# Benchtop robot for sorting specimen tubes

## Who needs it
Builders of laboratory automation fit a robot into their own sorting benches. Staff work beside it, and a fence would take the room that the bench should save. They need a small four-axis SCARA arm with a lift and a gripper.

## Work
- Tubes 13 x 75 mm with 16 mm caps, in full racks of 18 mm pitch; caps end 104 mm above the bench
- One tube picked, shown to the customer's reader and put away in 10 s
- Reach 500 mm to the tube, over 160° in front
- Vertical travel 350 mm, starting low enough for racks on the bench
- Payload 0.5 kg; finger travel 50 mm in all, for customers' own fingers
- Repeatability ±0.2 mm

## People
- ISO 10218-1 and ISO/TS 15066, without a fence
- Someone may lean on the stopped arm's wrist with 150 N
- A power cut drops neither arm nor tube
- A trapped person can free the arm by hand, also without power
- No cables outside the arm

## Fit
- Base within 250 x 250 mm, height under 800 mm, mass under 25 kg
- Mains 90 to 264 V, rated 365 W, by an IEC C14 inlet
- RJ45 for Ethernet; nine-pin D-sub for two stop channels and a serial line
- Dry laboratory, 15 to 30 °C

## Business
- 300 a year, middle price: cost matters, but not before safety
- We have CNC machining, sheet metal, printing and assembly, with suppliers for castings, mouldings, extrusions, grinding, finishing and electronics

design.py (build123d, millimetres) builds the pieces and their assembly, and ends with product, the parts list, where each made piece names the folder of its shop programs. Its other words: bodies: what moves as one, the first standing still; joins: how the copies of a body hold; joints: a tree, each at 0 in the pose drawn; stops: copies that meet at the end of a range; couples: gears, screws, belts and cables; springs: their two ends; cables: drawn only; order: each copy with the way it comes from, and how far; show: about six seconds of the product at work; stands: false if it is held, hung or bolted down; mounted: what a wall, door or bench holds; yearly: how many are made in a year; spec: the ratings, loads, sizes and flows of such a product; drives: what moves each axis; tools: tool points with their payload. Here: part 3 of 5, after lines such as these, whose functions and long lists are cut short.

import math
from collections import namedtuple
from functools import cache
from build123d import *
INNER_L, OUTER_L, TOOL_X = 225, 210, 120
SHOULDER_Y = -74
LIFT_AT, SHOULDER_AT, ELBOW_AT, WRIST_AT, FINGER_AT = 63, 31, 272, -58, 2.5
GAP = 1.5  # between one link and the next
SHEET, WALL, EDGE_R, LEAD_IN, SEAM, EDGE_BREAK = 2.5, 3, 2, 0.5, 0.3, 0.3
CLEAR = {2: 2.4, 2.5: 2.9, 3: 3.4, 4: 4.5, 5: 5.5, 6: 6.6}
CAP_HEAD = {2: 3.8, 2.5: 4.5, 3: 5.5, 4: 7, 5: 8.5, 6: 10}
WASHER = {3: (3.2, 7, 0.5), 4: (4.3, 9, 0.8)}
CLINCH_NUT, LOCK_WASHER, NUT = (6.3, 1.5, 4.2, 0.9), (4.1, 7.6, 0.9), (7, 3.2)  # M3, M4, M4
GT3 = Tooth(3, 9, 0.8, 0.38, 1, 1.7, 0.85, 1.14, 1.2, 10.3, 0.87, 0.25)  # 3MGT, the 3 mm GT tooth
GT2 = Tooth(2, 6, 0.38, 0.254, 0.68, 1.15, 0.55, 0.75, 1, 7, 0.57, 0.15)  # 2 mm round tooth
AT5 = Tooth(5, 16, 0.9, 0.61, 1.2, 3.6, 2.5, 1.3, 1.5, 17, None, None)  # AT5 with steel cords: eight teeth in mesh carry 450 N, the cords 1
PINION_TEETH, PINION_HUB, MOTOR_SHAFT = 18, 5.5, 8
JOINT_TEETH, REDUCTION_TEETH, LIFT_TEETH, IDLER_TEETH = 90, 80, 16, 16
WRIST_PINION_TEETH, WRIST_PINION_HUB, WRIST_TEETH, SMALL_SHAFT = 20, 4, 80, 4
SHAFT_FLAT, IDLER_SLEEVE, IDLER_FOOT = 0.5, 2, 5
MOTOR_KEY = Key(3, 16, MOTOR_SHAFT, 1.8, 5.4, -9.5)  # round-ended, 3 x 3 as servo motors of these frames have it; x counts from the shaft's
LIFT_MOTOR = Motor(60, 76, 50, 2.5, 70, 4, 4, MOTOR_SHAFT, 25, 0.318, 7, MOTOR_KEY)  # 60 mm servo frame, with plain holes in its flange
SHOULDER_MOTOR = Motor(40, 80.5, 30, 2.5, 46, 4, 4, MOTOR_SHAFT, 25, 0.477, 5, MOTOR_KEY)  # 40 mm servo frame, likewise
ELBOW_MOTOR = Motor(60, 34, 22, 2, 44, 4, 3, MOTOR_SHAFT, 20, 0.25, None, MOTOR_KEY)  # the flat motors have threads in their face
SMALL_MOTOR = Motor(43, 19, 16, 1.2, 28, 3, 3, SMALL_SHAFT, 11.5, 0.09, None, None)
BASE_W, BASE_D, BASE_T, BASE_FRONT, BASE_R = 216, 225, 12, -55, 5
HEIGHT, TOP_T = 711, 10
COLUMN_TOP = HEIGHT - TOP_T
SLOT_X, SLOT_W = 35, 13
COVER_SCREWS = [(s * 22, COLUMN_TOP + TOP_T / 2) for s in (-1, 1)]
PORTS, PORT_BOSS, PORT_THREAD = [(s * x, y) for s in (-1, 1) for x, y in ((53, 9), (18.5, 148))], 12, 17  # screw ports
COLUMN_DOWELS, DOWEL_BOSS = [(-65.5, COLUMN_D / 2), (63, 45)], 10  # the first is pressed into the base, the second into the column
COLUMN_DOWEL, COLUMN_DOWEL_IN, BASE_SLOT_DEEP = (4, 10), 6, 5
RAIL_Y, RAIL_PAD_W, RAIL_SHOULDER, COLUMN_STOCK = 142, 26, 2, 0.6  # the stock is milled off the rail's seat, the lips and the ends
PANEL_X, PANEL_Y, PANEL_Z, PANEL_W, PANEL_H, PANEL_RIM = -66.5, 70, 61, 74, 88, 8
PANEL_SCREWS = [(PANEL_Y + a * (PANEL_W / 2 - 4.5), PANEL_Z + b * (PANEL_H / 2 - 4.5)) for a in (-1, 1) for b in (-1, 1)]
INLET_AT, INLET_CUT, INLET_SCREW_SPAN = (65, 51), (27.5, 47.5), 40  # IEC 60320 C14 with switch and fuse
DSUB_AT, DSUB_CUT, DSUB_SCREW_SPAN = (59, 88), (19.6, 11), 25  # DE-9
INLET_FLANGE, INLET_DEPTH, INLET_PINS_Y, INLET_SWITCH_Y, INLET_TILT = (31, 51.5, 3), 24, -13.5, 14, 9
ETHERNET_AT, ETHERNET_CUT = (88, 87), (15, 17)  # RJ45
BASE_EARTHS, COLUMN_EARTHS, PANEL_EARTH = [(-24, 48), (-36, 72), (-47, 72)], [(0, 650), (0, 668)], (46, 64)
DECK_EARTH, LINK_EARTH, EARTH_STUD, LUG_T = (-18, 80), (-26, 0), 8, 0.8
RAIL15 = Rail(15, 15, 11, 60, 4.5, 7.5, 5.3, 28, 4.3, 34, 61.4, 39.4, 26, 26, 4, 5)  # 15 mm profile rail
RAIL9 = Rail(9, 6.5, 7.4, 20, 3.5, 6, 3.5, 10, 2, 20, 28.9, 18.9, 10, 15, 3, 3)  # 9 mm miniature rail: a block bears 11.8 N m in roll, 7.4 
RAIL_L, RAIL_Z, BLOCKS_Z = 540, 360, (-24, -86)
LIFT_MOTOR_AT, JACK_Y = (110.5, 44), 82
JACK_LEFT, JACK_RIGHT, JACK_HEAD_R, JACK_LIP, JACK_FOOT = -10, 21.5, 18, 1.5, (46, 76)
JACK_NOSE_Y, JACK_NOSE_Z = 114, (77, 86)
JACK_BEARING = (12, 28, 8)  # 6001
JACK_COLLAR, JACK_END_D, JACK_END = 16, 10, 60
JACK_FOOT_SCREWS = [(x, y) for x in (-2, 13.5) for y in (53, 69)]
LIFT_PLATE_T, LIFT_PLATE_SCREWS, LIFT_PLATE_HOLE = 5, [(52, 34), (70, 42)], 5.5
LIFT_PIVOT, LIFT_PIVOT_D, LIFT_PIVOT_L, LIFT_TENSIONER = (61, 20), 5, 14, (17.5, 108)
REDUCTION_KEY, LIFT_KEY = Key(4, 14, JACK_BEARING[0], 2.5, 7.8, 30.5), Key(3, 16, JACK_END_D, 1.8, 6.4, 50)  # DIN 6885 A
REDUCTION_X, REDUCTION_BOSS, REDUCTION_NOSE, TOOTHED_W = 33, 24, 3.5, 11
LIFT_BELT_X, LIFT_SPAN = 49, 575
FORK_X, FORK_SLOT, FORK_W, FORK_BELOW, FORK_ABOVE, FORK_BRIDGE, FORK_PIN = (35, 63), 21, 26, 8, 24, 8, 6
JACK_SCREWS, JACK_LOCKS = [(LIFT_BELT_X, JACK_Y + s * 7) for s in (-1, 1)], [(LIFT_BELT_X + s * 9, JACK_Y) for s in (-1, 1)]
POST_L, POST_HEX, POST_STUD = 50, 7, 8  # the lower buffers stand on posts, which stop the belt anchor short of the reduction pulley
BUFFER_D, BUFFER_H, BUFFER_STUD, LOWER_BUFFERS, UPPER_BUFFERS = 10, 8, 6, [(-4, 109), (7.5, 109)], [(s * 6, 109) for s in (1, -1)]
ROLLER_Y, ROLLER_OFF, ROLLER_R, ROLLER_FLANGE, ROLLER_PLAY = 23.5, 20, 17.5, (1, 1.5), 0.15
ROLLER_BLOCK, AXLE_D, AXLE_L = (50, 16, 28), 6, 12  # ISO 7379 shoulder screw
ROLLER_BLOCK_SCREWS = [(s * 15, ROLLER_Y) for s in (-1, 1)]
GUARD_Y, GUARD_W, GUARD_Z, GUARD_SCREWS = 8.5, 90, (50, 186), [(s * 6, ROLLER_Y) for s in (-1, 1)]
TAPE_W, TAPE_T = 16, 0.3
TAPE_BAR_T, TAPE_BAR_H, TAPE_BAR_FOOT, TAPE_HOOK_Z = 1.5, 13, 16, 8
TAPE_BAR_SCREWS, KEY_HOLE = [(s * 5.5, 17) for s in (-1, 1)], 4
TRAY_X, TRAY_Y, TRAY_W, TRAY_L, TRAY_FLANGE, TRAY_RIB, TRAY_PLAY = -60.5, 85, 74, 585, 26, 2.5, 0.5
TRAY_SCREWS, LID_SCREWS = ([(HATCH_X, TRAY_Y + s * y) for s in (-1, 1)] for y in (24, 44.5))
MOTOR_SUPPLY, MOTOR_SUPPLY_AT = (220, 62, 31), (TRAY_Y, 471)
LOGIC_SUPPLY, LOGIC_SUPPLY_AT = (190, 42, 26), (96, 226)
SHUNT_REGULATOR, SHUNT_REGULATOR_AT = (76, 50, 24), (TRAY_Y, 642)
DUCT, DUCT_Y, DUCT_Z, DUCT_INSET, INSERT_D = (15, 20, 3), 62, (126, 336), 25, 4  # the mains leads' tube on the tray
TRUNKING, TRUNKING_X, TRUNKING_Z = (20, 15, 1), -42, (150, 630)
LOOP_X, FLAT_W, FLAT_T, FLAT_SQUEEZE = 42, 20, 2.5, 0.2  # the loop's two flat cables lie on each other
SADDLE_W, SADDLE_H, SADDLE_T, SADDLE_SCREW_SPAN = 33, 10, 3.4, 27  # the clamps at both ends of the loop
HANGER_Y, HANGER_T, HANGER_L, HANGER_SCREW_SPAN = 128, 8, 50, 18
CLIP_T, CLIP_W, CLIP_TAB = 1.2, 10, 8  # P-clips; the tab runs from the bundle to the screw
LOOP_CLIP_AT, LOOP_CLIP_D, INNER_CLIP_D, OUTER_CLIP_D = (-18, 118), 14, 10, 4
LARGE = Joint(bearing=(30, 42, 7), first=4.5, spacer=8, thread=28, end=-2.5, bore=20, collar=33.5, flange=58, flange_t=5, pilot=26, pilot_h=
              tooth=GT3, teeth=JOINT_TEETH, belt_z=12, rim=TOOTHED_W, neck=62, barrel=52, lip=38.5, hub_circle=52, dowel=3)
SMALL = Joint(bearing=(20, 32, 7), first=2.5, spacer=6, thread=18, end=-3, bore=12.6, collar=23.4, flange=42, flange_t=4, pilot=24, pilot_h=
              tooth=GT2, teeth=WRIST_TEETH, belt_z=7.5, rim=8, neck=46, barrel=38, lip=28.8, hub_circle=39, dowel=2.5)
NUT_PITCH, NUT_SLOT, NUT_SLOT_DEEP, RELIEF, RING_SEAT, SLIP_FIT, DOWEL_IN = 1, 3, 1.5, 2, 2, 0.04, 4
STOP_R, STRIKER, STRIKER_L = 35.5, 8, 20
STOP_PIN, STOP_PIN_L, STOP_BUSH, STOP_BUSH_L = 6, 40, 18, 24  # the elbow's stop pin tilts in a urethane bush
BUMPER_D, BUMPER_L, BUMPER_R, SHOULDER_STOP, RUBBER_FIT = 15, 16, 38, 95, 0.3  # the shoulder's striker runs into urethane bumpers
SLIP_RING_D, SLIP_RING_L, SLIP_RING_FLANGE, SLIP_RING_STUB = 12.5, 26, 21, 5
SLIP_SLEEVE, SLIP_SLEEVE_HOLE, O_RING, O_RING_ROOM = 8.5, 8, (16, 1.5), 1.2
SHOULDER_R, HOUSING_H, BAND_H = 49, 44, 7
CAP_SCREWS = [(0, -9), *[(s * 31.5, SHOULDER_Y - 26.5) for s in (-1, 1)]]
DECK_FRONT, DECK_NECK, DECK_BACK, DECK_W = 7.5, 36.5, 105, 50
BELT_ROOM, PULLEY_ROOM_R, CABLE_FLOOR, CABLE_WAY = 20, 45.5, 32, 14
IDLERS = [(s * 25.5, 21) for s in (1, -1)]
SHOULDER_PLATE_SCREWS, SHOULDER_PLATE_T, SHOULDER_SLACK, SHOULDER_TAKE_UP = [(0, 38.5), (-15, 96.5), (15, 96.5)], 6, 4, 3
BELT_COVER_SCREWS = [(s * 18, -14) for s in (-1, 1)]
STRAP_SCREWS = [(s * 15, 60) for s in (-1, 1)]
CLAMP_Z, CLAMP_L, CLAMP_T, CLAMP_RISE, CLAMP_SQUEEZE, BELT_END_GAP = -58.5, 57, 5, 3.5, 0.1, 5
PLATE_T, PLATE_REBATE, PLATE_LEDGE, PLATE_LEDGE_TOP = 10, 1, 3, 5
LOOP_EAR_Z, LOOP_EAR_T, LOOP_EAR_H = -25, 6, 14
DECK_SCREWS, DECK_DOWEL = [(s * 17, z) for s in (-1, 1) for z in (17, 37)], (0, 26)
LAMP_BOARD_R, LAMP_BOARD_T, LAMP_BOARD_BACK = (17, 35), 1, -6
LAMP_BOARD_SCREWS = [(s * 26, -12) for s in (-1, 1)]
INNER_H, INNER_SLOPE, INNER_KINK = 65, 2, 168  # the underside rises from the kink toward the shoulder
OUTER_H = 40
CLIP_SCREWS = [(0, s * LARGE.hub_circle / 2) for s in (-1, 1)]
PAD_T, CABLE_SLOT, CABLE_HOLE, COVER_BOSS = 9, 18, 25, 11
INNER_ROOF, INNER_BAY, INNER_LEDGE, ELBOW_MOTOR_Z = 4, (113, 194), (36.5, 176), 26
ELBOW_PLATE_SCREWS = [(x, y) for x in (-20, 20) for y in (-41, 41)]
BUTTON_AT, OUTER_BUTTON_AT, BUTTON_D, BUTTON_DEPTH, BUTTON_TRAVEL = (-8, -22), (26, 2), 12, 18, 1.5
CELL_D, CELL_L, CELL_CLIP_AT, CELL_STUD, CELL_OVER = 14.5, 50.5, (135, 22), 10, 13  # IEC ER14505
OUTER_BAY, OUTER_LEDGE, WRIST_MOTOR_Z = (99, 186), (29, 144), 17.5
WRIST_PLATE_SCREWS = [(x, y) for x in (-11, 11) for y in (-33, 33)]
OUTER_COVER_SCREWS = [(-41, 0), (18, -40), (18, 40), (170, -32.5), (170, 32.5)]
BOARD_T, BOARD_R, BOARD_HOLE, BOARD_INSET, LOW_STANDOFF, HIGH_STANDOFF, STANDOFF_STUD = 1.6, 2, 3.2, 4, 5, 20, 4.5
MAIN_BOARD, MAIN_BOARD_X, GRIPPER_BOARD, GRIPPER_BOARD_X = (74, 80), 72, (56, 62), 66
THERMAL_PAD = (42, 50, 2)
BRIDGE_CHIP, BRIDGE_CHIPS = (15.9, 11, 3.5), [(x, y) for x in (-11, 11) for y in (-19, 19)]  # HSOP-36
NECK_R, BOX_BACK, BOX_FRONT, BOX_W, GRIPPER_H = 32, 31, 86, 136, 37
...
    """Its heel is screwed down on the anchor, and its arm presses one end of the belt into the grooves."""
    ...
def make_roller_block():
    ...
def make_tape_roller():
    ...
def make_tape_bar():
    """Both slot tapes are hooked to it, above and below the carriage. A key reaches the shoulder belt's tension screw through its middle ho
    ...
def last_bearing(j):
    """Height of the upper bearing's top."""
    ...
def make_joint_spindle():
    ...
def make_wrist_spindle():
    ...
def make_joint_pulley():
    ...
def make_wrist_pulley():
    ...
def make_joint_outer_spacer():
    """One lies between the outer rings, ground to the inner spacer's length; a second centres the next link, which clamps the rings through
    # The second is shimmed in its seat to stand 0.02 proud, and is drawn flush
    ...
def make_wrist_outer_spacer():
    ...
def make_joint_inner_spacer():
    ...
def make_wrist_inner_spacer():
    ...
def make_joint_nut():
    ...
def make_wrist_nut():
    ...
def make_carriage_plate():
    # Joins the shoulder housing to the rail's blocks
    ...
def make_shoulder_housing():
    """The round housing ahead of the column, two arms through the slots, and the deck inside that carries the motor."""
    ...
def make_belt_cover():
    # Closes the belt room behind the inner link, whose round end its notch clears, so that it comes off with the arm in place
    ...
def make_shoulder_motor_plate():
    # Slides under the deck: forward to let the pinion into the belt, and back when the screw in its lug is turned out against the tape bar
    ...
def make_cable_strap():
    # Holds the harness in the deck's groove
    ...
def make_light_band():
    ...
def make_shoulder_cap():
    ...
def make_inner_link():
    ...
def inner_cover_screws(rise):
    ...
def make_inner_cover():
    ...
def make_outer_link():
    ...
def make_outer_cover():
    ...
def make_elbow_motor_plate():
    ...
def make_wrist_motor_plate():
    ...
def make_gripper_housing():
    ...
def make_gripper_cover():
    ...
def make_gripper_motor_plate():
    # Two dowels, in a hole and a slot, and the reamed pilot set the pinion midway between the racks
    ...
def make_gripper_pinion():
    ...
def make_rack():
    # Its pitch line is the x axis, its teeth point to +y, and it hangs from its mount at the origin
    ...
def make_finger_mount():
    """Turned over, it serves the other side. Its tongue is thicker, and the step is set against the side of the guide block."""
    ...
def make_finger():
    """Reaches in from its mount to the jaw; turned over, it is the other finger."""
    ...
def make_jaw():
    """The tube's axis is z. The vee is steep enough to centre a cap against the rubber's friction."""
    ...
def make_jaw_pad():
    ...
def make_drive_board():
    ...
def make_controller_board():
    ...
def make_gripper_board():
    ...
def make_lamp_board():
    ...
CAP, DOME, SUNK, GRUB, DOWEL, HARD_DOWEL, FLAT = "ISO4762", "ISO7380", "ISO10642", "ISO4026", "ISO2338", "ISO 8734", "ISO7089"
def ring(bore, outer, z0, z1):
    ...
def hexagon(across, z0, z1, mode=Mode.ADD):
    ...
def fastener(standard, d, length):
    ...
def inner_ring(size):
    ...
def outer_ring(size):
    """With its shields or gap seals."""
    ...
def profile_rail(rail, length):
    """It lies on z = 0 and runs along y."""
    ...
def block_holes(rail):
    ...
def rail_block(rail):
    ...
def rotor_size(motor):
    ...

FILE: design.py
@cache
def motor_case(motor):
    """The flange lies on z = 0, the body below it; the encoder, and the lift's brake, are at the far end."""
    r, z0, z1 = rotor_size(motor)
    with BuildPart() as case:
        if motor.flange:
            for size, depth in ((motor.size, 0.7 * motor.length), (motor.size - 4, motor.length)):
                with BuildSketch() as section:
                    Rectangle(size, size)
                    chamfer(section.vertices(), size / 20)
                extrude(amount=-depth)
            with BuildSketch(Plane.XY.offset(-motor.flange)):  # the corners leave room for the screws and their driver
                with Locations(*bolt_circle(motor.circle + CAP_HEAD[motor.thread])):
                    RectangleRounded(2 * CAP_HEAD[motor.thread], 2 * CAP_HEAD[motor.thread], WALL)
            extrude(amount=-motor.length, mode=Mode.SUBTRACT)
            drill(spots("top", 0, motor_holes(motor)), CLEAR[motor.thread], motor.flange)
        else:
            Cylinder(motor.size / 2, motor.length, align=HANGING)
            chamfer(case.edges().filter_by(GeomType.CIRCLE), 1)
            drill(spots("top", 0, motor_holes(motor)), motor.thread, 2 * motor.thread + 1)
        Cylinder(motor.pilot / 2, motor.boss, align=RISING)
        add(turned([(0, z0 - 0.05), (r + 0.3, z0 - 0.05), (r + 0.3, z1 + 0.05), (motor.shaft / 2 + 0.03, z1 + 0.05), (motor.shaft / 2 + 0.03, motor.boss), (0, motor.boss)]), mode=Mode.SUBTRACT)
    return case.part


@cache
def motor_rotor(motor):
    """The shaft's keyway or flat looks to +x."""
    r, z0, z1 = rotor_size(motor)
    shaft, key = motor.shaft / 2, motor.key and Pos(0, 0, motor.reach) * parallel_key(motor.key)
    with BuildPart() as rotor:
        add(turned([(0, z0), (r, z0), (r, z1), (shaft, z1), (shaft, motor.reach - 0.3), (shaft - 0.3, motor.reach), (0, motor.reach)]))
        if key:
            add(key, mode=Mode.SUBTRACT)
        else:
            with Locations((shaft - SHAFT_FLAT + 1, 0, motor.boss + 0.1)):
                Box(2, motor.shaft, motor.reach, align=RISING, mode=Mode.SUBTRACT)
    return rotor.part


def screw_seat(bore, key=None):
    """The radius at which a set screw bears: on the key, or on the shaft's flat."""
    return bore / 2 - key.sunk + key.w if key else bore / 2 - SHAFT_FLAT


def hub_r(bore, key=None):
    return screw_seat(bore, key) + (3.3 if key else 4.5)


def hub_middle(tooth, hub):
    return tooth.rim / 2 + tooth.flange + hub / 2


@cache
def timing_pulley(tooth, teeth, bore, hub=0, key=None):
    """Flanged, its teeth centred on z = 0 and its hub above them; a groove, the set screw and the keyway lie on +x. Without a hub, the set screw lies in that groove."""
    r, half = tip_r(tooth, teeth), tooth.rim / 2
    with BuildPart() as pulley:
        with BuildSketch():
            Circle(r)
            with PolarLocations(r, teeth):
                outline([(x, s * y) for s in (-1, 1) for x, y in [(-tooth.groove, tooth.tip / 2 + 0.05), (0.2, tooth.root / 2 + 0.2)][::-s]], Mode.SUBTRACT)
        extrude(amount=half, both=True)
        for s in (-1, 1):
            add(ring(0, 2 * r + 3, s * half, s * (half + tooth.flange)))
        if hub:
            add(ring(0, 2 * hub_r(bore, key), half + tooth.flange, half + tooth.flange + hub))
            drill(spots("right", hub_r(bore, key), [(0, hub_middle(tooth, hub))]), 3, hub_r(bore, key))
        elif key:
            drill(spots("right", r, [(0, 0)]), 3, r)
        if key:
            Box(key.keyway, key.w, 4 * tooth.rim, align=(Align.MIN, Align.CENTER, Align.CENTER), mode=Mode.SUBTRACT)
        Hole(bore / 2)
    return pulley.part


def idler_sleeve(tooth, bore, z0, z1):
    """The inner race of an idler."""
    r, half = bore / 2 + IDLER_SLEEVE / 2, tooth.rim / 2 + tooth.flange + 0.05
    return turned([(bore / 2, z0), (r + 1, z0), (r + 1, -half), (r - 0.03, -half), (r - 0.03, half), (r + 1, half), (r + 1, z1), (bore / 2, z1)])


def belt_outline(run, out):
    with BuildSketch() as loop:
        with BuildLine():
            arcs = [[polar(r + out, first + k * wrap / 2, centre) for k in range(3)] for _, centre, r, first, wrap in run.legs]
            for arc, following in zip(arcs, arcs[1:] + arcs[:1]):
                ThreePointArc(*arc)
                Line(arc[-1], following[0])
        make_face()
    return loop.sketch


def timing_belt(run, bare=lambda x, y: False):
    t = run.tooth
    flanks = [(-t.root / 2, 0), (-t.tip / 2, t.depth), (t.tip / 2, t.depth), (t.root / 2, 0)]
    places = [s for k in range(round(run.length / t.pitch)) if not bare(*run.point(s := run.phase + k * t.pitch, 0))]
    inside = Wire.make_polygon([run.point(s + along, -t.land - depth) for s in places for along, depth in flanks])
    section = Face(belt_outline(run, t.back).wire(), [inside])
    with BuildPart() as belt:
        sink(section, -t.width / 2, t.width / 2, Mode.ADD)
    return belt.part


def lift_belt():
    """Cut from the roll; its two ends meet on the anchor."""
    return timing_belt(LIFT_RUN, lambda y, z: y < JACK_Y and abs(z - CARRIAGE_Z - CLAMP_Z) < BELT_END_GAP / 2)


@cache
def slot_tape():
    """Runs from the bar over the carriage round both rollers to the bar under it; it is punched 1 mm short, which draws it taut."""
    hooks = [(0, CARRIAGE_Z - TAPE_HOOK_Z), (0, CARRIAGE_Z + HOUSING_H + TAPE_HOOK_Z)]
    with BuildPart() as tape:
        with BuildSketch(Plane.YZ):
            with Locations((ROLLER_Y, sum(ROLLERS_Z) / 2)):
                SlotCenterToCenter(ROLLERS_Z[1] - ROLLERS_Z[0], 2 * (ROLLER_R + TAPE_T), rotation=90)
                SlotCenterToCenter(ROLLERS_Z[1] - ROLLERS_Z[0], 2 * ROLLER_R, rotation=90, mode=Mode.SUBTRACT)
            span(0, ROLLER_Y, CARRIAGE_Z - LEAD_IN, CARRIAGE_Z + HOUSING_H + LEAD_IN, mode=Mode.SUBTRACT)
        extrude(amount=TAPE_W / 2, both=True)
        drill(spots("front", 0, hooks), CLEAR[3], ROLLER_Y)
    return tape.part


@cache
def shoulder_screw():
    with BuildPart() as screw:
        add(turned([(0, -9.5), (2, -9.5), (2.5, -9), (2.5, -2.4), (1.9, -2.4), (1.9, 0), (AXLE_D / 2, 0), (AXLE_D / 2, AXLE_L), (5, AXLE_L), (5, AXLE_L + 4.5), (0, AXLE_L + 4.5)]))
        hexagon(3, AXLE_L + 2, AXLE_L + 4.5, Mode.SUBTRACT)
    return screw.part


@cache
def buffer_post():
    with BuildPart() as post:
        hexagon(POST_HEX, 0, POST_L)
        Cylinder(2, POST_STUD, align=HANGING)
        drill(spots("top", POST_L, [(0, 0)]), 4, 10)
    return post.part


def rubber_buffer():
    return turned([(0, -BUFFER_STUD), (2, -BUFFER_STUD), (2, 0), (BUFFER_D / 2, 0), (BUFFER_D / 2, BUFFER_H - 1), (BUFFER_D / 2 - 1, BUFFER_H), (0, BUFFER_H)])


@cache
def clinch_nut():
    body, high, shank, deep = CLINCH_NUT
    return turned([(1.5, -deep), (shank / 2, -deep), (shank / 2, 0), (body / 2, 0), (body / 2, high), (1.5, high)])


def clinch_stud(length):
    return turned([(0, 0), (2, 0), (2, length - 0.5), (1.5, length), (0, length)])


def hex_nut():
    with BuildPart() as nut:
        hexagon(NUT[0], 0, NUT[1])
        Hole(2)
    return nut.part


@cache
def standoff(length):
    with BuildPart() as post:
        hexagon(5.5, 0, length)
        Cylinder(1.5, STANDOFF_STUD, align=HANGING)
        drill(spots("top", length, [(0, 0)]), 3, LOW_STANDOFF - 1)
    return post.part


def power_supply(size):
    """Slim closed case that lies on z = 0, its covered terminals on a step at each end."""
    length, width, height = size
    with BuildPart() as supply:
        Box(width, length, height / 2, align=RISING)
        Box(width, length - 30, height, align=RISING)
        with Locations(*[(0, s * (length / 2 - 8), height / 2) for s in (-1, 1)]):
            Box(width - 20, 12, 8, align=RISING)
        drill(spots("below", 0, supply_holes(size)), 3, 5)
    return supply.part


def mains_inlet():
    """The flange's back lies on z = 0."""
    t = INLET_FLANGE[2]
    pins = [(-7, INLET_PINS_Y - 2), (7, INLET_PINS_Y - 2), (0, INLET_PINS_Y + 2)]
    with BuildPart() as inlet:
        with BuildSketch():
            RectangleRounded(*INLET_FLANGE[:2], 2)
            outline(mirrored([(14.5, -25), (INLET_SCREW_SPAN / 2 + 4.6, -2), (INLET_SCREW_SPAN / 2 + 4.6, 2), (14.5, 25)]))
            discs(pair((0, 0), INLET_SCREW_SPAN), 10)
        extrude(amount=t)
        with BuildSketch():
            RectangleRounded(INLET_CUT[0] - 0.4, INLET_CUT[1] - 0.4, 2.3)
        extrude(amount=-INLET_DEPTH)
        with BuildSketch(Plane.XY.offset(t)):  # IEC 60320 C14
            outline(shifted(mirrored([(12.3, -8.3), (12.3, 3.3), (7.3, 8.3)]), 0, INLET_PINS_Y))
        extrude(amount=-16.5, mode=Mode.SUBTRACT)
        with Locations(*spots("top", t - 1.5, pins)):
            Box(2, 4, 15.5, align=HANGING)
        with Locations(*spots("top", -INLET_DEPTH, pins + [(x, INLET_SWITCH_Y + y) for x in (-4, 4) for y in (-3.5, 3.5)])):
            Box(0.8, 4.8, 8, align=HANGING)
        with Locations((0, INLET_SWITCH_Y, t)):
            Box(19.2, 13, 9, align=HANGING, mode=Mode.SUBTRACT)
        with BuildSketch(Plane.XY.offset(t)):  # fuse drawer
            Rectangle(24, 8)
            Rectangle(23, 7, mode=Mode.SUBTRACT)
        extrude(amount=-1.5, mode=Mode.SUBTRACT)
        countersink(spots("top", t, pair((0, 0), INLET_SCREW_SPAN)), 3, t)
    return inlet.part


def mains_rocker():
    with BuildPart() as rocker:
        with BuildSketch(Plane.XZ):
            outline([(0, 1.8), *mirrored([(8.8, 3.2), (8.2, -3)])])
        extrude(amount=6.3, both=True)
    return rocker.part


def stop_socket():
    """DE-9 for the two stop channels and the serial line."""
    with BuildPart() as socket:
        with BuildSketch():
            RectangleRounded(31, 12.5, 1)
            discs(pair((0, 0), DSUB_SCREW_SPAN), 3, Mode.SUBTRACT)
        extrude(amount=1)
        with BuildSketch() as shell:
            outline(mirrored([(7.2, -4), (8.6, 4)]))
            fillet(shell.vertices(), 2)
        extrude(amount=7)
        with BuildSketch():
            RectangleRounded(DSUB_CUT[0] - 0.4, DSUB_CUT[1] - 0.4, 2)
        extrude(amount=-10)
        drill(spots("top", 7, [(2.8 * (k - 2), 1.4) for k in range(5)] + [(2.8 * (k - 1.5), -1.4) for k in range(4)]), 1.1, 5)
    return socket.part


def ethernet_socket():
    """RJ45 coupler that snaps into the panel."""
    w, h = ETHERNET_CUT
    with BuildPart() as socket:
        Box(w + 3, h + 2, 1.5, align=RISING)
        with BuildSketch():
            RectangleRounded(w - 0.3, h - 0.3, 1.2)
        extrude(amount=-28)
        with BuildSketch(Plane.XZ):
            outline(mirrored([(w / 2 + 0.5, -SHEET), (w / 2 - 0.3, -SHEET - 6)]))
        extrude(amount=3, both=True)
        with BuildSketch(Plane.XY.offset(1.5)):
            span(-5.9, 5.9, -3, 4)
            span(-3, 3, -6, -3)
        extrude(amount=-14, mode=Mode.SUBTRACT)
    return socket.part


@cache
def ring_terminal():
    with BuildPart() as lug:
        add(ring(4.3, 8, 0, LUG_T))
        with Locations((6, 0)):
            Box(6, 3, LUG_T, align=RISING)
        with Locations((12, 0, 2.2)):
            Cylinder(2.2, 10, rotation=(0, 90, 0))
    return lug.part


def clip_middle(d):
    """Where the bundle lies: beside the screw, and over the face."""
    return d / 2 + CLIP_TAB, d / 2 + CLIP_T


@cache
def cable_clip(d):
    """The screw lies on the origin, the bundle runs along x."""
    with BuildPart() as clip:
        with BuildSketch(Plane.YZ):
            span(-CLIP_W / 2, clip_middle(d)[0], 0, 2 * CLIP_T)
            discs([clip_middle(d)], d + 2 * CLIP_T)
            discs([clip_middle(d)], d, Mode.SUBTRACT)
        extrude(amount=CLIP_W / 2, both=True)
        drill(spots("below", 0, [(0, 0)]), CLEAR[4], 2 * CLIP_T)
    return clip.part


def button_body():
    r, well = BUTTON_D / 2, -1.1 - BUTTON_TRAVEL
    with BuildPart() as body:
        add(turned([(0, -BUTTON_DEPTH), (r - 1, -BUTTON_DEPTH), (r - 1, -12), (r, -12), (r, 0), (r + 1, 0), (r + 1, 0.7), (r + 0.2, 1.5), (r - 1.4, 1.5), (r - 1.4, well), (0, well)]))
        with Locations(*spots("top", -BUTTON_DEPTH, pair((0, 0), 5))):
            Box(0.5, 2.2, 5, align=HANGING)
    return body.part


def button_nut():
    with BuildPart() as nut:
        hexagon(BUTTON_D + 2, -SHEET - 3, -SHEET)
        Hole(BUTTON_D / 2)
    return nut.part


SLIP_RING_END = SLIP_RING_Z + SMALL.pilot_h - SLIP_RING_L


def slip_ring_body():
    """An O-ring in the wrist spindle, squeezed by a fifth, presses its flange against the link."""
    r, flange, top, well = SLIP_RING_D / 2, SLIP_RING_FLANGE / 2, SLIP_RING_Z + SMALL.pilot_h, SLIP_RING_STUB / 2 + 0.03
    return turned([(0, top), (flange, top), (flange, SLIP_RING_Z), (r, SLIP_RING_Z), (r, SLIP_RING_END), (well, SLIP_RING_END), (well, SMALL.seat - 4), (0, SMALL.seat - 4)])


def slip_ring_rotor():
    return ring(0, SLIP_RING_STUB, -GAP - GRIPPER_PAD[1], SMALL.seat - 4.05)


def drive_sleeve():
    """Squeezed into the gripper's bore, it turns the slip ring's stub."""
    return ring(SLIP_RING_STUB, SLIP_SLEEVE, -GAP - GRIPPER_PAD[1], -GAP - RING_SEAT)


def spring_post():
    return turned([(0, -MOUNT_T), (1, -MOUNT_T), (1, 0), (1.5, 0), (1.5, 0.25), (1, 0.25), (1, 4.8), (0, 4.8)])


def spring_anchor():
    """Its thread lies under z = 0, its eye above."""
    with BuildPart() as anchor:
        Cylinder(1.25, WALL, align=HANGING)
        with BuildSketch(Plane.XZ):
            span(-1.25, 1.25, 0, SPRING_EYE + 2)
            discs([(0, SPRING_EYE)], 1.2, Mode.SUBTRACT)
        extrude(amount=0.5, both=True)
    return anchor.part


def hole_plug():
    """Its head lies on z = 0, and four barbed fingers catch behind the wall."""
    r, head, high, wall = PLUG_D / 2, PLUG_HEAD[0] / 2, PLUG_HEAD[1], PLUG_SUNK - SHEET
    with BuildPart() as plug:
        add(turned([(0, 0), (r - 1.1, 0), (r - 1.1, -9.5), (r - 0.5, -9.5), (r + 0.35, wall - 1), (r + 0.35, wall), (r - 0.05, wall), (r - 0.05, 0), (head, 0), (head, high - 0.5), (head - 0.5, high), (0, high)]))
        for turn in (0, 90):
            Box(2 * PLUG_D, 1.5, 10, rotation=(0, 0, turn), align=HANGING, mode=Mode.SUBTRACT)
    return plug.part


def trunking():
    w, h, wall = TRUNKING
    with BuildPart() as duct:
        with BuildSketch():
            RectangleRounded(w, h, 1.5 * wall)
            Rectangle(w - 2 * wall, h - 2 * wall, mode=Mode.SUBTRACT)
        extrude(amount=TRUNKING_Z[1] - TRUNKING_Z[0])
    return duct.part


def grid_place(column, row):
    return [(k - (count - 1) / 2) * GRID_PITCH for k, count in zip((column, row), GRID_PLACES)]


def tube_rack():
    """Two open grids on six posts, over a solid base."""
    size = [count * GRID_PITCH + GRID_BAR for count in GRID_PLACES]
    with BuildSketch() as grid:
        Rectangle(*size)
        with GridLocations(GRID_PITCH, GRID_PITCH, *GRID_PLACES):
            Rectangle(GRID_PITCH - GRID_BAR, GRID_PITCH - GRID_BAR, mode=Mode.SUBTRACT)
    with BuildPart() as rack:
        Box(*GRID_BASE, align=RISING)
        with GridLocations(size[0] - GRID_BAR, (size[1] - GRID_BAR) / 2, 2, 3):
            Box(GRID_BAR, GRID_BAR, GRID_LEVELS[-1], align=RISING)
        for z in GRID_LEVELS:
            sink(grid.sketch, z - GRID_BAR, z, Mode.ADD)
    return rack.part


@cache
def specimen_tube():
    """It hangs from the top of its cap, at z = 0."""
    r, bottom = TUBE_D / 2, -TUBE_CAP_OVER - TUBE_L
    with BuildPart() as tube:
        add(ring(0, TUBE_D, bottom, -TUBE_CAP_OVER))
        fillet(tube.edges().group_by(Axis.Z)[0], r - 0.5)
        drill(spots("top", -TUBE_CAP_OVER, [(0, 0)]), TUBE_D - 2, TUBE_L - r)
    return tube.part


@cache
def tube_cap():
    r, inside = TUBE_CAP_D / 2, TUBE_D / 2
    return turned([(0, 0), (r - 1, 0), (r, -1), (r, -TUBE_CAP_H), (inside, -TUBE_CAP_H), (inside, -TUBE_CAP_OVER), (0, -TUBE_CAP_OVER)])


# ================================================================ places
def on(frame, side, level, points):
    return [frame * place for place in spots(side, level, points)]


def at(frame, x=0, y=0, z=0, turn=0):
    return frame * Pos(x, y, z) * Rot(0, 0, turn)


FRAME, ACROSS = Location(), Plane.YZ.location  # across: x runs along the column's depth, y up, z to the right
CARRIAGE = at(FRAME, z=CARRIAGE_Z)
SHOULDER = at(CARRIAGE, y=SHOULDER_Y)
INNER = at(SHOULDER, z=-GAP, turn=SHOULDER_AT - 90)
ELBOW = at(INNER, INNER_L, z=-INNER_H)
OUTER = at(ELBOW, z=-GAP, turn=ELBOW_AT)
WRIST = at(OUTER, OUTER_L, z=-OUTER_H)
GRIPPER = at(WRIST, z=-GAP, turn=WRIST_AT)
JOINTS, CHILDREN = (SHOULDER, ELBOW), (INNER, OUTER)

JACK = at(ACROSS, JACK_Y, JACK_Z, turn=JACK_ANGLE)
JACK_BEARINGS = [at(JACK, z=JACK_START), at(JACK, z=JACK_RIGHT - JACK_BEARING[2])]
LIFT_IDLER = at(ACROSS, JACK_Y, IDLER_Z, LIFT_BELT_X, LIFT_RUN.groove(1))
SHOULDER_IDLERS = [at(CARRIAGE, *place, LARGE.belt_z, SHOULDER_RUN.groove(k)) for place, k in zip(IDLERS, (1, 3))]
ROLLERS = [place for z in ROLLERS_Z for side, s in (("left", -1), ("right", 1)) for place in spots(side, s * ROLLER_BLOCK[0] / 2, [(ROLLER_Y, z)])]
PANEL_FACE = PANEL_X - SHEET
INLET, DSUB, ETHERNET = (Plane((PANEL_FACE, *place), (0, -1, 0), (-1, 0, 0)).location for place in (INLET_AT, DSUB_AT, ETHERNET_AT))
ROCKER = at(INLET, y=INLET_SWITCH_Y, z=INLET_FLANGE[2] - 1)
EARTH_LUGS = [*[at(FRAME, *place, BASE_T, turn) for place, turn in zip(BASE_EARTHS, (90, -90, -90))], *[at(place, turn=180) for place in spots("front", RAIL_Y, COLUMN_EARTHS)],
              at(CARRIAGE, *DECK_EARTH, HOUSING_H), *[at(link, *LINK_EARTH, -PAD_T, turn) * FLIP for link, turn in zip(CHILDREN, (-90, 90))], at(ACROSS, *PANEL_EARTH, PANEL_X, 90)]
TAPE_HOOKS = pair((0, -TAPE_HOOK_Z), 2 * SLOT_X) + pair((0, HOUSING_H + TAPE_HOOK_Z), 2 * SLOT_X)
CLINCH_NUTS = spots("below", TRAY_TOP - SHEET, TRAY_SCREWS) + spots("right", PANEL_X, pair(INLET_AT, INLET_SCREW_SPAN)) + on(CARRIAGE, "back", TAPE_Y + TAPE_BAR_T, TAPE_HOOKS)
LOOP_CLIP = at(FRAME, *LOOP_CLIP_AT, COLUMN_TOP, 180) * FLIP
SADDLES = spots("front", HANGER_Y, [(LOOP_X, HANGER_GRIP_Z)]) + on(CARRIAGE, "back", LOOP_EAR_Y, [(LOOP_X, LOOP_EAR_Z)])
INNER_CLIPS, OUTER_CLIPS = ([at(link, *place, -PAD_T, turn) * FLIP for place, turn in zip(CLIP_SCREWS, (0, 180))] for link in CHILDREN)
BUTTON = INNER * UNDERSIDE * spots("below", 0, [BUTTON_AT])[0]
OUTER_BUTTON = at(on(OUTER, "below", -OUTER_H, [OUTER_BUTTON_AT])[0], turn=90)
BUTTONS = (BUTTON, OUTER_BUTTON)
CELL_CLIP = at(INNER * UNDERSIDE, *CELL_CLIP_AT, SHEET, 90)
CELL = on(CELL_CLIP, "right", CELL_OVER - CELL_L, [clip_middle(CELL_D)])[0]
DRIVE_BOARD = at(INNER, MAIN_BOARD_X, z=-PAD_T - LOW_STANDOFF - BOARD_T)
CONTROLLER_BOARD = at(DRIVE_BOARD, z=-HIGH_STANDOFF) * FLIP
GRIPPER_BOARD_AT = at(OUTER, GRIPPER_BOARD_X, z=-PAD_T - LOW_STANDOFF) * FLIP
LAMP_BOARD = at(SHOULDER, z=HOUSING_H)
MOUNTS = [at(GRIPPER, y=s * MOUNT_Y, z=MOUNT_Z - MOUNT_T / 2) * turn for s, turn in ((1, Location()), (-1, FLIP))]
RACKS = [at(GRIPPER, GRIP_MOTOR_X - s * GEAR_R, s * MOUNT_Y, RACK_Z, -s * 90) for s in (1, -1)]
JAWS = [at(GRIPPER, TOOL_X, z=FINGER_Z - FINGER_T, turn=turn) for turn in (0, 180)]
PADS = [at(jaw, z=JAW_PAD[0] / 2 + 1 - JAW_L, turn=s * (90 - JAW_VEE / 2)) * Location((0, JAW_FLANK, 0), (90, 0, 90)) for jaw in JAWS for s in (-1, 1)]
HELD_TUBE = at(GRIPPER, TOOL_X, z=JAW_TIP + TUBE_GRIPPED)
TUBE_TOP = GRID_BASE[2] + TUBE_L + TUBE_CAP_OVER
TUBE_RACKS = [Pos(Vector(*tuple(HELD_TUBE.position)[:2]) - Vector(*grid_place(*PICK_PLACE))), Pos(*SORTED_RACK_AT)]
CAPS = {colour: [at(TUBE_RACKS[0], *grid_place(*place), TUBE_TOP) for place in places] for colour, places in UNSORTED.items()}
CAPS["Red"].append(at(TUBE_RACKS[1], *grid_place(*SORTED_PLACE), TUBE_TOP))

# each motor's flange, the angle of its shaft, and its pinion
LIFT_FLANGE = at(ACROSS, *LIFT_MOTOR_AT, JACK_RIGHT)
SHOULDER_FLANGE = at(CARRIAGE, y=SHOULDER_MOTOR_Y, z=-SHOULDER_PLATE_T)
ELBOW_FLANGE = at(INNER, ELBOW_MOTOR_X, z=ELBOW_MOTOR_Z - INNER_H) * FLIP
WRIST_FLANGE = at(OUTER, WRIST_MOTOR_X, z=WRIST_MOTOR_Z - OUTER_H) * FLIP
GRIP_FLANGE = at(GRIPPER, GRIP_MOTOR_X, z=GRIP_MOTOR_Z) * FLIP
LIFT_SHAFT, SHOULDER_SHAFT = at(LIFT_FLANGE, turn=REDUCTION_RUN.groove(1)), at(SHOULDER_FLANGE, turn=SHOULDER_RUN.groove(2))
ELBOW_SHAFT, WRIST_SHAFT = at(ELBOW_FLANGE, turn=-ELBOW_RUN.groove(1)), at(WRIST_FLANGE, turn=-WRIST_RUN.groove(1))
PINIONS = [at(LIFT_SHAFT, z=REDUCTION_X - JACK_RIGHT), at(SHOULDER_SHAFT, z=LARGE.belt_z + SHOULDER_PLATE_T) * FLIP, at(ELBOW_SHAFT, z=ELBOW_MOTOR_Z - LARGE.belt_z) * FLIP]
WRIST_PINION = at(WRIST_SHAFT, z=WRIST_MOTOR_Z - SMALL.belt_z) * FLIP
MOTOR_KEYS = [at(shaft, z=motor.reach) for shaft, motor in ((LIFT_SHAFT, LIFT_MOTOR), (SHOULDER_SHAFT, SHOULDER_MOTOR), (ELBOW_SHAFT, ELBOW_MOTOR))]
GRIP_PINION = at(GRIP_FLANGE, z=SMALL_MOTOR.reach - GEAR_HUB[1] - GEAR_FACE)
LIFT_PULLEY = at(JACK, z=LIFT_BELT_X)


def bearing_places(j, *frames):
    return [at(frame, z=z) for frame in frames for z in (j.first, last_bearing(j) - j.bearing[2])]


def spacer_places(j, *frames):
    return [at(frame, z=z) for frame in frames for z in (j.first + j.bearing[2], j.first - j.spacer)]


def set_screw(pulley, bore, z, length, key=None):
    return on(pulley, "right", screw_seat(bore, key) + length, [(0, z)])


def washers(name, d, frame, side, level, points, standard, length):
    places = on(frame, side, level, points)
    return {f"{name} washer": (FLAT, d, 0, places), f"{name} screw": (standard, d, length, [at(place, z=WASHER[d][2]) for place in places])}


STRIKERS = [at(link, STOP_R, z=GAP + LARGE.belt_z - LARGE.rim / 2) for link in CHILDREN]
CLIP_TABS = [at(place, z=2 * CLIP_T) for place in (LOOP_CLIP, *INNER_CLIPS, *OUTER_CLIPS, CELL_CLIP)]
GUIDE_BLOCKS = on(GRIPPER, "below", GUIDE_Z, [(GUIDE_X, s * (MOUNT_Y - BLOCK_INSET)) for s in (1, -1)])

# Screws and ring nuts in the arm and the lift go in with medium thread locker.
FASTENERS = {  # standard, diameter, length, places
    "Column dowel": (DOWEL, *COLUMN_DOWEL, spots("top", BASE_T - COLUMN_DOWEL_IN, COLUMN_DOWELS[:1]) + spots("below", BASE_T + COLUMN_DOWEL_IN, COLUMN_DOWELS[1:])),
    "Column screw": (CAP, 6, 20, spots("below", 6.5, PORTS)),
    "Foot screw": (CAP, 4, 16, spots("below", 4.5, JACK_FOOT_SCREWS + ROLLER_BLOCK_SCREWS)),
    "Earth screw": (DOME, 4, 8, [at(lug, z=LUG_T + LOCK_WASHER[2]) for lug in EARTH_LUGS[:-1]]),
    **washers("Bearing keeper", 4, FRAME, "right", JACK_RIGHT, JACK_KEEPERS, DOME, 8),
    **washers("Lift plate", 4, FRAME, "right", JACK_RIGHT + LIFT_PLATE_T, LIFT_PLATE_SCREWS, CAP, 12),
    "Lift pivot pin": (DOWEL, LIFT_PIVOT_D, LIFT_PIVOT_L, spots("right", JACK_RIGHT + LIFT_PLATE_T - LIFT_PIVOT_L, [LIFT_PIVOT])),
    "Lift tension screw": (GRUB, 4, 12, spots("top", LIFT_MOTOR_AT[1] + LIFT_MOTOR.size / 2 + 12, [LIFT_TENSIONER])),
    "Lift motor screw": (CAP, 4, 12, on(LIFT_FLANGE, "below", -LIFT_MOTOR.flange, motor_holes(LIFT_MOTOR))),
    "Key set screw": (GRUB, 3, 3, [place for pinion in PINIONS for place in set_screw(pinion, MOTOR_SHAFT, hub_middle(GT3, PINION_HUB), 3, MOTOR_KEY)]),
    "Pulley set screw": (GRUB, 3, 4, set_screw(WRIST_PINION, SMALL_SHAFT, hub_middle(GT2, WRIST_PINION_HUB), 4) + set_screw(LIFT_PULLEY, JACK_END_D, 0, 4, LIFT_KEY)),
    "Guard screw": (DOME, 3, 8, spots("top", BASE_T + ROLLER_BLOCK[2] + SHEET, GUARD_SCREWS)),
    "Rail screw": (CAP, 4, 16, spots("front", RAIL_Y - RAIL15.h + RAIL15.sink, RAIL_SCREWS)),
    "Top screw": (SUNK, 6, 25, spots("top", HEIGHT, PORTS)),
    "Roller block screw": (SUNK, 4, 20, spots("top", HEIGHT, ROLLER_BLOCK_SCREWS)),
    "Hanger screw": (SUNK, 4, 20, spots("top", HEIGHT, HANGER_SCREWS)),
    "Saddle screw": (CAP, 3, 14, [place for saddle in SADDLES for place in on(saddle, "top", SADDLE_DEEP + SADDLE_T, pair((0, 0), SADDLE_SCREW_SPAN))]),
    "Tray screw": (SUNK, 3, 8, spots("top", HEIGHT, TRAY_SCREWS)),
    "Lid screw": (SUNK, 3, 8, spots("top", HEIGHT, LID_SCREWS)),
    "Supply screw": (SUNK, 3, 6, spots("left", TRAY_X, SUPPLY_SCREWS)),
    "Duct screw": (SUNK, 3, 5, spots("left", TRAY_X, DUCT_SCREWS)),
    "Jack screw": (CAP, 4, 16, spots("top", HEIGHT - 4.5, JACK_SCREWS)),
    "Jack lock screw": (GRUB, 4, 12, spots("top", IDLER_Z + FORK_ABOVE + 12, JACK_LOCKS)),
    "Idler pin": (DOWEL, FORK_PIN, FORK_X[1] - FORK_X[0], spots("right", FORK_X[0], [(JACK_Y, IDLER_Z)])),
    "Clip washer": (FLAT, 4, 0, CLIP_TABS),
    "Clip screw": (DOME, 4, 8, [at(place, z=WASHER[4][2]) for place in CLIP_TABS[:-1]]),
    "Front cover screw": (SUNK, 3, 10, spots("front", 0, COVER_SCREWS)),
    "Panel screw": (DOME, 3, 8, spots("left", PANEL_FACE, PANEL_SCREWS)),
    "Inlet screw": (SUNK, 3, 8, on(INLET, "top", INLET_FLANGE[2], pair((0, 0), INLET_SCREW_SPAN))),
    "Socket screw": (CAP, 2.5, 4, on(DSUB, "top", 1, pair((0, 0), DSUB_SCREW_SPAN))),
    "Block screw": (CAP, 4, 10, on(CARRIAGE, "front", PLATE_BACK - PLATE_T + 4.2, BLOCK_SCREWS)),
    "Deck screw": (CAP, 5, 20, on(CARRIAGE, "back", PLATE_BACK, DECK_SCREWS)),
    "Deck dowel": (DOWEL, 4, 14, on(CARRIAGE, "back", DECK_BACK - 7, [DECK_DOWEL])),
    "Anchor screw": (CAP, 4, 16, on(CARRIAGE, "top", CABLE_FLOOR - 4.2, ANCHOR_SCREWS)),
    "Clamp screw": (CAP, 4, 16, on(CARRIAGE, "front", CLAMP_FRONT, CLAMP_SCREWS)),
    "Tape bar screw": (DOME, 3, 8, on(CARRIAGE, "below", -TAPE_BAR_T, TAPE_BAR_SCREWS) + on(CARRIAGE, "top", HOUSING_H + TAPE_BAR_T, TAPE_BAR_SCREWS)),
    "Tape screw": (DOME, 3, 4, on(CARRIAGE, "front", TAPE_Y - TAPE_T, TAPE_HOOKS)),
    "Idler screw": (CAP, 4, 25, on(CARRIAGE, "below", IDLER_FOOT, IDLERS)),
    "Shoulder motor screw": (CAP, 4, 10, on(SHOULDER_FLANGE, "below", -SHOULDER_MOTOR.flange, motor_holes(SHOULDER_MOTOR))),
    **washers("Shoulder plate", 4, CARRIAGE, "below", -SHOULDER_PLATE_T, SHOULDER_PLATE_SCREWS, CAP, 14),
    "Shoulder tension screw": (CAP, 4, 20, on(CARRIAGE, "front", TAPE_Y + TAPE_BAR_T + 4, [(0, -TAPE_HOOK_Z)])),
    "Belt cover screw": (SUNK, 3, 8, on(CARRIAGE, "below", 0, BELT_COVER_SCREWS)),
    "Strap screw": (DOME, 3, 8, on(CARRIAGE, "top", HOUSING_H + SHEET, STRAP_SCREWS)),
    "Lamp board screw": (DOME, 3, 5, on(LAMP_BOARD, "top", LAMP_BOARD_T, LAMP_BOARD_SCREWS)),
    "Cap screw": (SUNK, 3, 12, on(CARRIAGE, "top", HOUSING_H + BAND_H, CAP_SCREWS)),
    "Stop pin": (HARD_DOWEL, STOP_PIN, STOP_PIN_L, on(INNER, "top", ELBOW_SEAT + STOP_BUSH_L - STOP_PIN_L, ELBOW_STOP)),
    "Striker pin": (HARD_DOWEL, STRIKER, STRIKER_L, STRIKERS),
    "Spindle screw": (SUNK, 4, 12, [place for joint in JOINTS for place in on(joint, "below", LARGE.seat - LARGE.flange_t, bolt_circle(LARGE.circle))]),
    "Link dowel": (DOWEL, LARGE.dowel, 10, [at(link, LARGE.hub_circle / 2, z=DOWEL_IN - 10) for link in CHILDREN]),
    "Link screw": (CAP, 4, 16, [place for link in CHILDREN for place in on(link, "below", -PAD_T, bolt_circle(LARGE.hub_circle))]),
    "Elbow motor screw": (DOME, 3, 8, on(ELBOW_FLANGE, "top", SHEET, motor_holes(ELBOW_MOTOR))),
    **washers("Elbow plate", 3, ELBOW_FLANGE, "top", SHEET, ELBOW_PLATE_SCREWS, CAP, 10),
    "Board screw": (DOME, 3, 5, on(CONTROLLER_BOARD, "top", BOARD_T, board_holes(MAIN_BOARD)) + on(GRIPPER_BOARD_AT, "top", BOARD_T, board_holes(GRIPPER_BOARD))),
    "Inner cover screw": (SUNK, 3, 8, [INNER * place for place in inner_cover_screws(0)]),
    "Wrist spindle screw": (SUNK, 3, 10, on(WRIST, "below", SMALL.seat - SMALL.flange_t, bolt_circle(SMALL.circle))),
    "Small motor screw": (DOME, 3, 8, [place for flange in (WRIST_FLANGE, GRIP_FLANGE) for place in on(flange, "top", SHEET, motor_holes(SMALL_MOTOR))]),
    **washers("Wrist plate", 3, WRIST_FLANGE, "top", SHEET, WRIST_PLATE_SCREWS, CAP, 10),
    "Outer cover screw": (SUNK, 3, 8, on(OUTER, "below", -OUTER_H, OUTER_COVER_SCREWS)),
    "Gripper dowel": (DOWEL, SMALL.dowel, 8, [at(GRIPPER, SMALL.hub_circle / 2, z=DOWEL_IN - 8)]),
    "Gripper screw": (CAP, 3, 12, on(GRIPPER, "below", -GRIPPER_PAD[1], bolt_circle(SMALL.hub_circle))),
    "Grip plate dowel": (DOWEL, *GRIP_DOWEL, on(GRIPPER, "top", GRIP_MOTOR_Z - SHEET, GRIP_PLATE_DOWELS)),
    "Grip plate screw": (SUNK, 3, 8, on(GRIPPER, "below", GRIP_MOTOR_Z - SHEET, GRIP_PLATE_SCREWS)),
    "Pinion set screw": (GRUB, 2, 2, set_screw(GRIP_PINION, SMALL_SHAFT, GEAR_HUB[1] / 2, 2)),
    "Guide rail screw": (CAP, 3, 8, on(GRIPPER, "below", GUIDE_Z - RAIL9.h + RAIL9.sink, GUIDE_RAIL_SCREWS)),
    "Mount screw": (CAP, 3, 6, [place for block in GUIDE_BLOCKS for place in on(block, "top", RAIL9.top + MOUNT_T, block_holes(RAIL9))]),
    "Rack screw": (SUNK, 2, 8, [place for rack in RACKS for place in on(rack, "top", MOUNT_T, RACK_SCREWS)]),
    "Finger screw": (CAP, 3, 10, [place for s in (1, -1) for place in on(GRIPPER, "below", FINGER_Z - FINGER_T, shifted(FINGER_SCREWS, 0, s * MOUNT_Y))]),
    "Jaw screw": (CAP, 2.5, 10, [place for jaw in JAWS for place in on(jaw, "top", FINGER_T, JAW_SCREWS)]),
    "Gripper cover screw": (SUNK, 3, 8, on(GRIPPER, "below", -GRIPPER_H, GRIPPER_COVER_SCREWS)),
}


def fasteners(name):
    *size, places = FASTENERS[name]
    return [place * fastener(*size) for place in places]


if __name__ == "__main__":
    roller_block, roller, tape_bar, buffer = make_roller_block(), make_tape_roller(), make_tape_bar(), rubber_buffer()
    joint_spindle, big_pulley, joint_nut = make_joint_spindle(), make_joint_pulley(), make_joint_nut()
    outer_spacer, inner_spacer, wrist_spacer = make_joint_outer_spacer(), make_joint_inner_spacer(), make_wrist_outer_spacer()
    mount, rack, finger, jaw, pad, tray = make_finger_mount(), make_rack(), make_finger(), make_jaw(), make_jaw_pad(), tube_rack()
    clamp, saddle = make_belt_clamp(), make_loop_saddle()
    assembly = Compound(children=[
        FRAME * make_base_plate(),  # Base plate-1
        FRAME * make_column(),  # Column-1
        FRAME * make_top_plate(),  # Top plate-1
        FRAME * make_front_cover(),  # Front cover-1
        at(ACROSS, z=PANEL_FACE) * make_connector_panel(),  # Connector panel-1
        FRAME * make_supply_tray(),  # Supply tray-1
        FRAME * make_supply_lid(),  # Supply lid-1
        FRAME * make_mains_duct(),  # Mains duct-1
        *[place * ring(3, INSERT_D, -DUCT[2], 0) for place in spots("left", TRAY_X + SHEET, DUCT_SCREWS)],  # Duct insert
        FRAME * make_foot_guard(),  # Foot guard-1
        FRAME * make_loop_hanger(),  # Loop hanger-1
        *[place * saddle for place in SADDLES],  # Loop saddle
        at(FRAME, TRUNKING_X, COLUMN_INNER_BACK - TRUNKING[1] / 2, TRUNKING_Z[0]) * trunking(),  # Trunking-1
        *[place * clinch_nut() for place in CLINCH_NUTS],  # Clinch nut
        at(ACROSS, *SHUNT_REGULATOR_AT, TRAY_X + SHEET) * power_supply(SHUNT_REGULATOR),  # Shunt regulator-1
        at(ACROSS, *MOTOR_SUPPLY_AT, TRAY_X + SHEET) * power_supply(MOTOR_SUPPLY),  # Motor supply-1
        at(ACROSS, *LOGIC_SUPPLY_AT, TRAY_X + SHEET) * power_supply(LOGIC_SUPPLY),  # Logic supply-1
        INLET * mains_inlet(),  # Mains inlet-1
        ROCKER * Rot(0, INLET_TILT, 0) * mains_rocker(),  # Mains switch-1
        DSUB * stop_socket(),  # Stop socket-1
        ETHERNET * ethernet_socket(),  # Ethernet socket-1
        *[place * ring_terminal() for place in EARTH_LUGS],  # Earth terminal
        *[place * ring(*LOCK_WASHER[:2], LUG_T, LUG_T + LOCK_WASHER[2]) for place in EARTH_LUGS],  # Earth washer
        at(EARTH_LUGS[-1], z=-SHEET) * clinch_stud(EARTH_STUD),  # Earth stud-1
        at(EARTH_LUGS[-1], z=LUG_T + LOCK_WASHER[2]) * hex_nut(),  # Earth nut-1
        LOOP_CLIP * cable_clip(LOOP_CLIP_D),  # Loop clip-1
        *[place * cable_clip(INNER_CLIP_D) for place in INNER_CLIPS],  # Inner clip
        *[place * cable_clip(OUTER_CLIP_D) for place in OUTER_CLIPS],  # Outer clip
        spots("front", RAIL_Y, [(0, RAIL_Z)])[0] * profile_rail(RAIL15, RAIL_L),  # Lift rail-1
        *[place * rail_block(RAIL15) for place in on(CARRIAGE, "front", RAIL_Y, [(0, z) for z in BLOCKS_Z])],  # Lift block
        *[place * buffer_post() for place in spots("top", JACK_NOSE_Z[1], LOWER_BUFFERS)],  # Buffer post
        *[place * buffer for place in spots("top", JACK_NOSE_Z[1] + POST_L, LOWER_BUFFERS) + spots("below", COLUMN_TOP, UPPER_BUFFERS)],  # Buffer
        FRAME * make_jackshaft_housing(),  # Jackshaft housing-1
        JACK * make_jackshaft(),  # Jackshaft-1
        *[place * inner_ring(JACK_BEARING) for place in JACK_BEARINGS],  # Jackshaft bearing inner
        *[place * outer_ring(JACK_BEARING) for place in JACK_BEARINGS],  # Jackshaft bearing outer
        JACK * parallel_key(REDUCTION_KEY),  # Reduction key-1
        JACK * parallel_key(LIFT_KEY),  # Lift key-1
        JACK * make_reduction_pulley(),  # Reduction pulley-1
        LIFT_PULLEY * timing_pulley(AT5, LIFT_TEETH, JACK_END_D, key=LIFT_KEY),  # Lift pulley-1
        at(ACROSS, z=JACK_RIGHT) * make_lift_motor_plate(),  # Lift motor plate-1
        LIFT_FLANGE * motor_case(LIFT_MOTOR),  # Lift motor-1
        LIFT_SHAFT * motor_rotor(LIFT_MOTOR),  # Lift rotor-1
        *[place * parallel_key(MOTOR_KEY) for place in MOTOR_KEYS],  # Motor key
        *[place * timing_pulley(GT3, PINION_TEETH, MOTOR_SHAFT, PINION_HUB, MOTOR_KEY) for place in PINIONS],  # Motor pulley
        at(ACROSS, z=REDUCTION_X) * timing_belt(REDUCTION_RUN),  # Reduction belt-1
        at(ACROSS, z=LIFT_BELT_X) * lift_belt(),  # Lift belt-1
        at(FRAME, y=JACK_Y, z=IDLER_Z) * make_idler_fork(),  # Idler fork-1
        LIFT_IDLER * idler_sleeve(AT5, FORK_PIN, -FORK_SLOT / 2, FORK_SLOT / 2),  # Lift idler race-1
        LIFT_IDLER * timing_pulley(AT5, LIFT_TEETH, FORK_PIN + IDLER_SLEEVE),  # Lift idler-1
        at(FRAME, z=BASE_T) * roller_block,  # Roller block-1
        at(FRAME, z=COLUMN_TOP) * Rot(0, 180, 0) * roller_block,  # Roller block-2
        *[place * roller for place in ROLLERS],  # Tape roller
        *[place * shoulder_screw() for place in ROLLERS],  # Roller axle
        *[at(FRAME, s * SLOT_X) * slot_tape() for s in (-1, 1)],  # Slot tape
        CARRIAGE * make_carriage_plate(),  # Carriage plate-1
        CARRIAGE * make_shoulder_housing(),  # Shoulder housing-1
        CARRIAGE * make_belt_anchor(),  # Belt anchor-1
        *[at(CARRIAGE, z=z) * clamp for z in CLAMPS_Z],  # Belt clamp

        CARRIAGE * Rot(0, 180, 0) * tape_bar,  # Tape bar-1
        at(CARRIAGE, z=HOUSING_H) * tape_bar,  # Tape bar-2
        CARRIAGE * make_belt_cover(),  # Belt cover-1
        CARRIAGE * make_shoulder_motor_plate(),  # Shoulder motor plate-1
        SHOULDER_FLANGE * motor_case(SHOULDER_MOTOR),  # Shoulder motor-1
        SHOULDER_SHAFT * motor_rotor(SHOULDER_MOTOR),  # Shoulder rotor-1
        *[place * idler_sleeve(GT3, 4, IDLER_FOOT - LARGE.belt_z, BELT_ROOM - LARGE.belt_z) for place in SHOULDER_IDLERS],  # Shoulder idler race
        *[place * timing_pulley(GT3, IDLER_TEETH, 4 + IDLER_SLEEVE) for place in SHOULDER_IDLERS],  # Shoulder idler
        at(CARRIAGE, z=LARGE.belt_z) * timing_belt(SHOULDER_RUN),  # Shoulder belt-1
        at(CARRIAGE, z=HOUSING_H) * make_cable_strap(),  # Cable strap-1
        LAMP_BOARD * make_lamp_board(),  # Lamp board-1
        at(CARRIAGE, z=HOUSING_H) * make_light_band(),  # Light band-1
        at(CARRIAGE, z=HOUSING_H + BAND_H - SHEET) * make_shoulder_cap(),  # Shoulder cap-1
        *[place * joint_spindle for place in JOINTS],  # Joint spindle
        *[at(place, z=GAP) * big_pulley for place in CHILDREN],  # Joint pulley
        *[place * inner_ring(LARGE.bearing) for place in bearing_places(LARGE, *JOINTS)],  # Joint bearing inner
        *[place * outer_ring(LARGE.bearing) for place in bearing_places(LARGE, *JOINTS)],  # Joint bearing outer
        *[place * outer_spacer for place in spacer_places(LARGE, *JOINTS)],  # Joint outer spacer
        *[place * inner_spacer for place in spacer_places(LARGE, *JOINTS)[::2]],  # Joint inner spacer
        *[at(place, z=LARGE.end) * joint_nut for place in JOINTS],  # Joint nut
        *[at(CARRIAGE, *place, LARGE.seat) * ring(0, BUMPER_D, -BUMPER_L, 0) for place in BUMPERS],  # Shoulder bumper
        at(INNER, *ELBOW_STOP[0], ELBOW_SEAT) * ring(STOP_PIN - RUBBER_FIT, STOP_BUSH, 0, STOP_BUSH_L),  # Stop bush-1
        INNER * make_inner_link(),  # Inner link-1
        INNER * make_inner_cover(),  # Inner cover-1
        ELBOW_FLANGE * FLIP * make_elbow_motor_plate(),  # Elbow motor plate-1
        ELBOW_FLANGE * motor_case(ELBOW_MOTOR),  # Elbow motor-1
        ELBOW_SHAFT * motor_rotor(ELBOW_MOTOR),  # Elbow rotor-1
        at(INNER, z=LARGE.belt_z - INNER_H) * timing_belt(ELBOW_RUN),  # Elbow belt-1
        *[place * standoff(LOW_STANDOFF) for place in on(INNER, "below", -PAD_T, board_holes(MAIN_BOARD, MAIN_BOARD_X)) + on(OUTER, "below", -PAD_T, board_holes(GRIPPER_BOARD, GRIPPER_BOARD_X))],  # Low standoff
        *[place * standoff(HIGH_STANDOFF) for place in on(DRIVE_BOARD, "below", 0, board_holes(MAIN_BOARD))],  # High standoff
        DRIVE_BOARD * make_drive_board(),  # Drive board-1
        *[place * Box(*BRIDGE_CHIP, align=RISING) for place in on(DRIVE_BOARD, "top", BOARD_T, BRIDGE_CHIPS)],  # Bridge chip
        at(INNER, MAIN_BOARD_X, z=-PAD_T) * Box(*THERMAL_PAD, align=HANGING),  # Thermal pad-1
        CONTROLLER_BOARD * make_controller_board(),  # Controller board-1
        *[place * button_body() for place in BUTTONS],  # Brake button
        *[place * ring(0, BUTTON_D - 3, -1, 1.8) for place in BUTTONS],  # Brake button cap
        *[place * button_nut() for place in BUTTONS],  # Brake button nut
        at(CELL_CLIP, z=-SHEET) * clinch_stud(CELL_STUD),  # Cell stud-1
        CELL_CLIP * cable_clip(CELL_D),  # Cell clip-1
        CELL * ring(0, CELL_D, 0, CELL_L),  # Encoder cell-1
        at(CLIP_TABS[-1], z=WASHER[4][2]) * hex_nut(),  # Cell nut-1
        OUTER * make_outer_link(),  # Outer link-1
        at(OUTER, z=-OUTER_H) * make_outer_cover(),  # Outer cover-1
        WRIST_FLANGE * FLIP * make_wrist_motor_plate(),  # Wrist motor plate-1
        WRIST_FLANGE * motor_case(SMALL_MOTOR),  # Wrist motor-1
        WRIST_SHAFT * motor_rotor(SMALL_MOTOR),  # Wrist rotor-1
        WRIST_PINION * timing_pulley(GT2, WRIST_PINION_TEETH, SMALL_SHAFT, WRIST_PINION_HUB),  # Wrist motor pulley-1
        at(OUTER, z=SMALL.belt_z - OUTER_H) * timing_belt(WRIST_RUN),  # Wrist belt-1
        GRIPPER_BOARD_AT * make_gripper_board(),  # Gripper board-1
        WRIST * make_wrist_spindle(),  # Wrist spindle-1
        at(GRIPPER, z=GAP) * make_wrist_pulley(),  # Wrist pulley-1
        *[place * inner_ring(SMALL.bearing) for place in bearing_places(SMALL, WRIST)],  # Wrist bearing inner
        *[place * outer_ring(SMALL.bearing) for place in bearing_places(SMALL, WRIST)],  # Wrist bearing outer
        *[place * wrist_spacer for place in spacer_places(SMALL, WRIST)],  # Wrist outer spacer
        spacer_places(SMALL, WRIST)[0] * make_wrist_inner_spacer(),  # Wrist inner spacer-1
        at(WRIST, z=SMALL.end) * make_wrist_nut(),  # Wrist nut-1
        WRIST * slip_ring_body(),  # Slip ring-1
        WRIST * slip_ring_rotor(),  # Slip ring rotor-1
        at(WRIST, z=SLIP_RING_Z - O_RING_ROOM / 2) * Torus(sum(O_RING) / 2, O_RING[1] / 2),  # O-ring-1
        WRIST * drive_sleeve(),  # Drive sleeve-1
        GRIPPER * make_gripper_housing(),  # Gripper housing-1
        at(GRIPPER, *PLUG_AT, -PLUG_SUNK) * hole_plug(),  # Gripper plug-1
        at(GRIPPER, z=-GRIPPER_H) * make_gripper_cover(),  # Gripper cover-1
        at(GRIPPER, z=GRIP_MOTOR_Z) * make_gripper_motor_plate(),  # Gripper motor plate-1
        GRIP_FLANGE * motor_case(SMALL_MOTOR),  # Gripper motor-1
        GRIP_FLANGE * motor_rotor(SMALL_MOTOR),  # Gripper rotor-1
        GRIP_PINION * make_gripper_pinion(),  # Gripper pinion-1
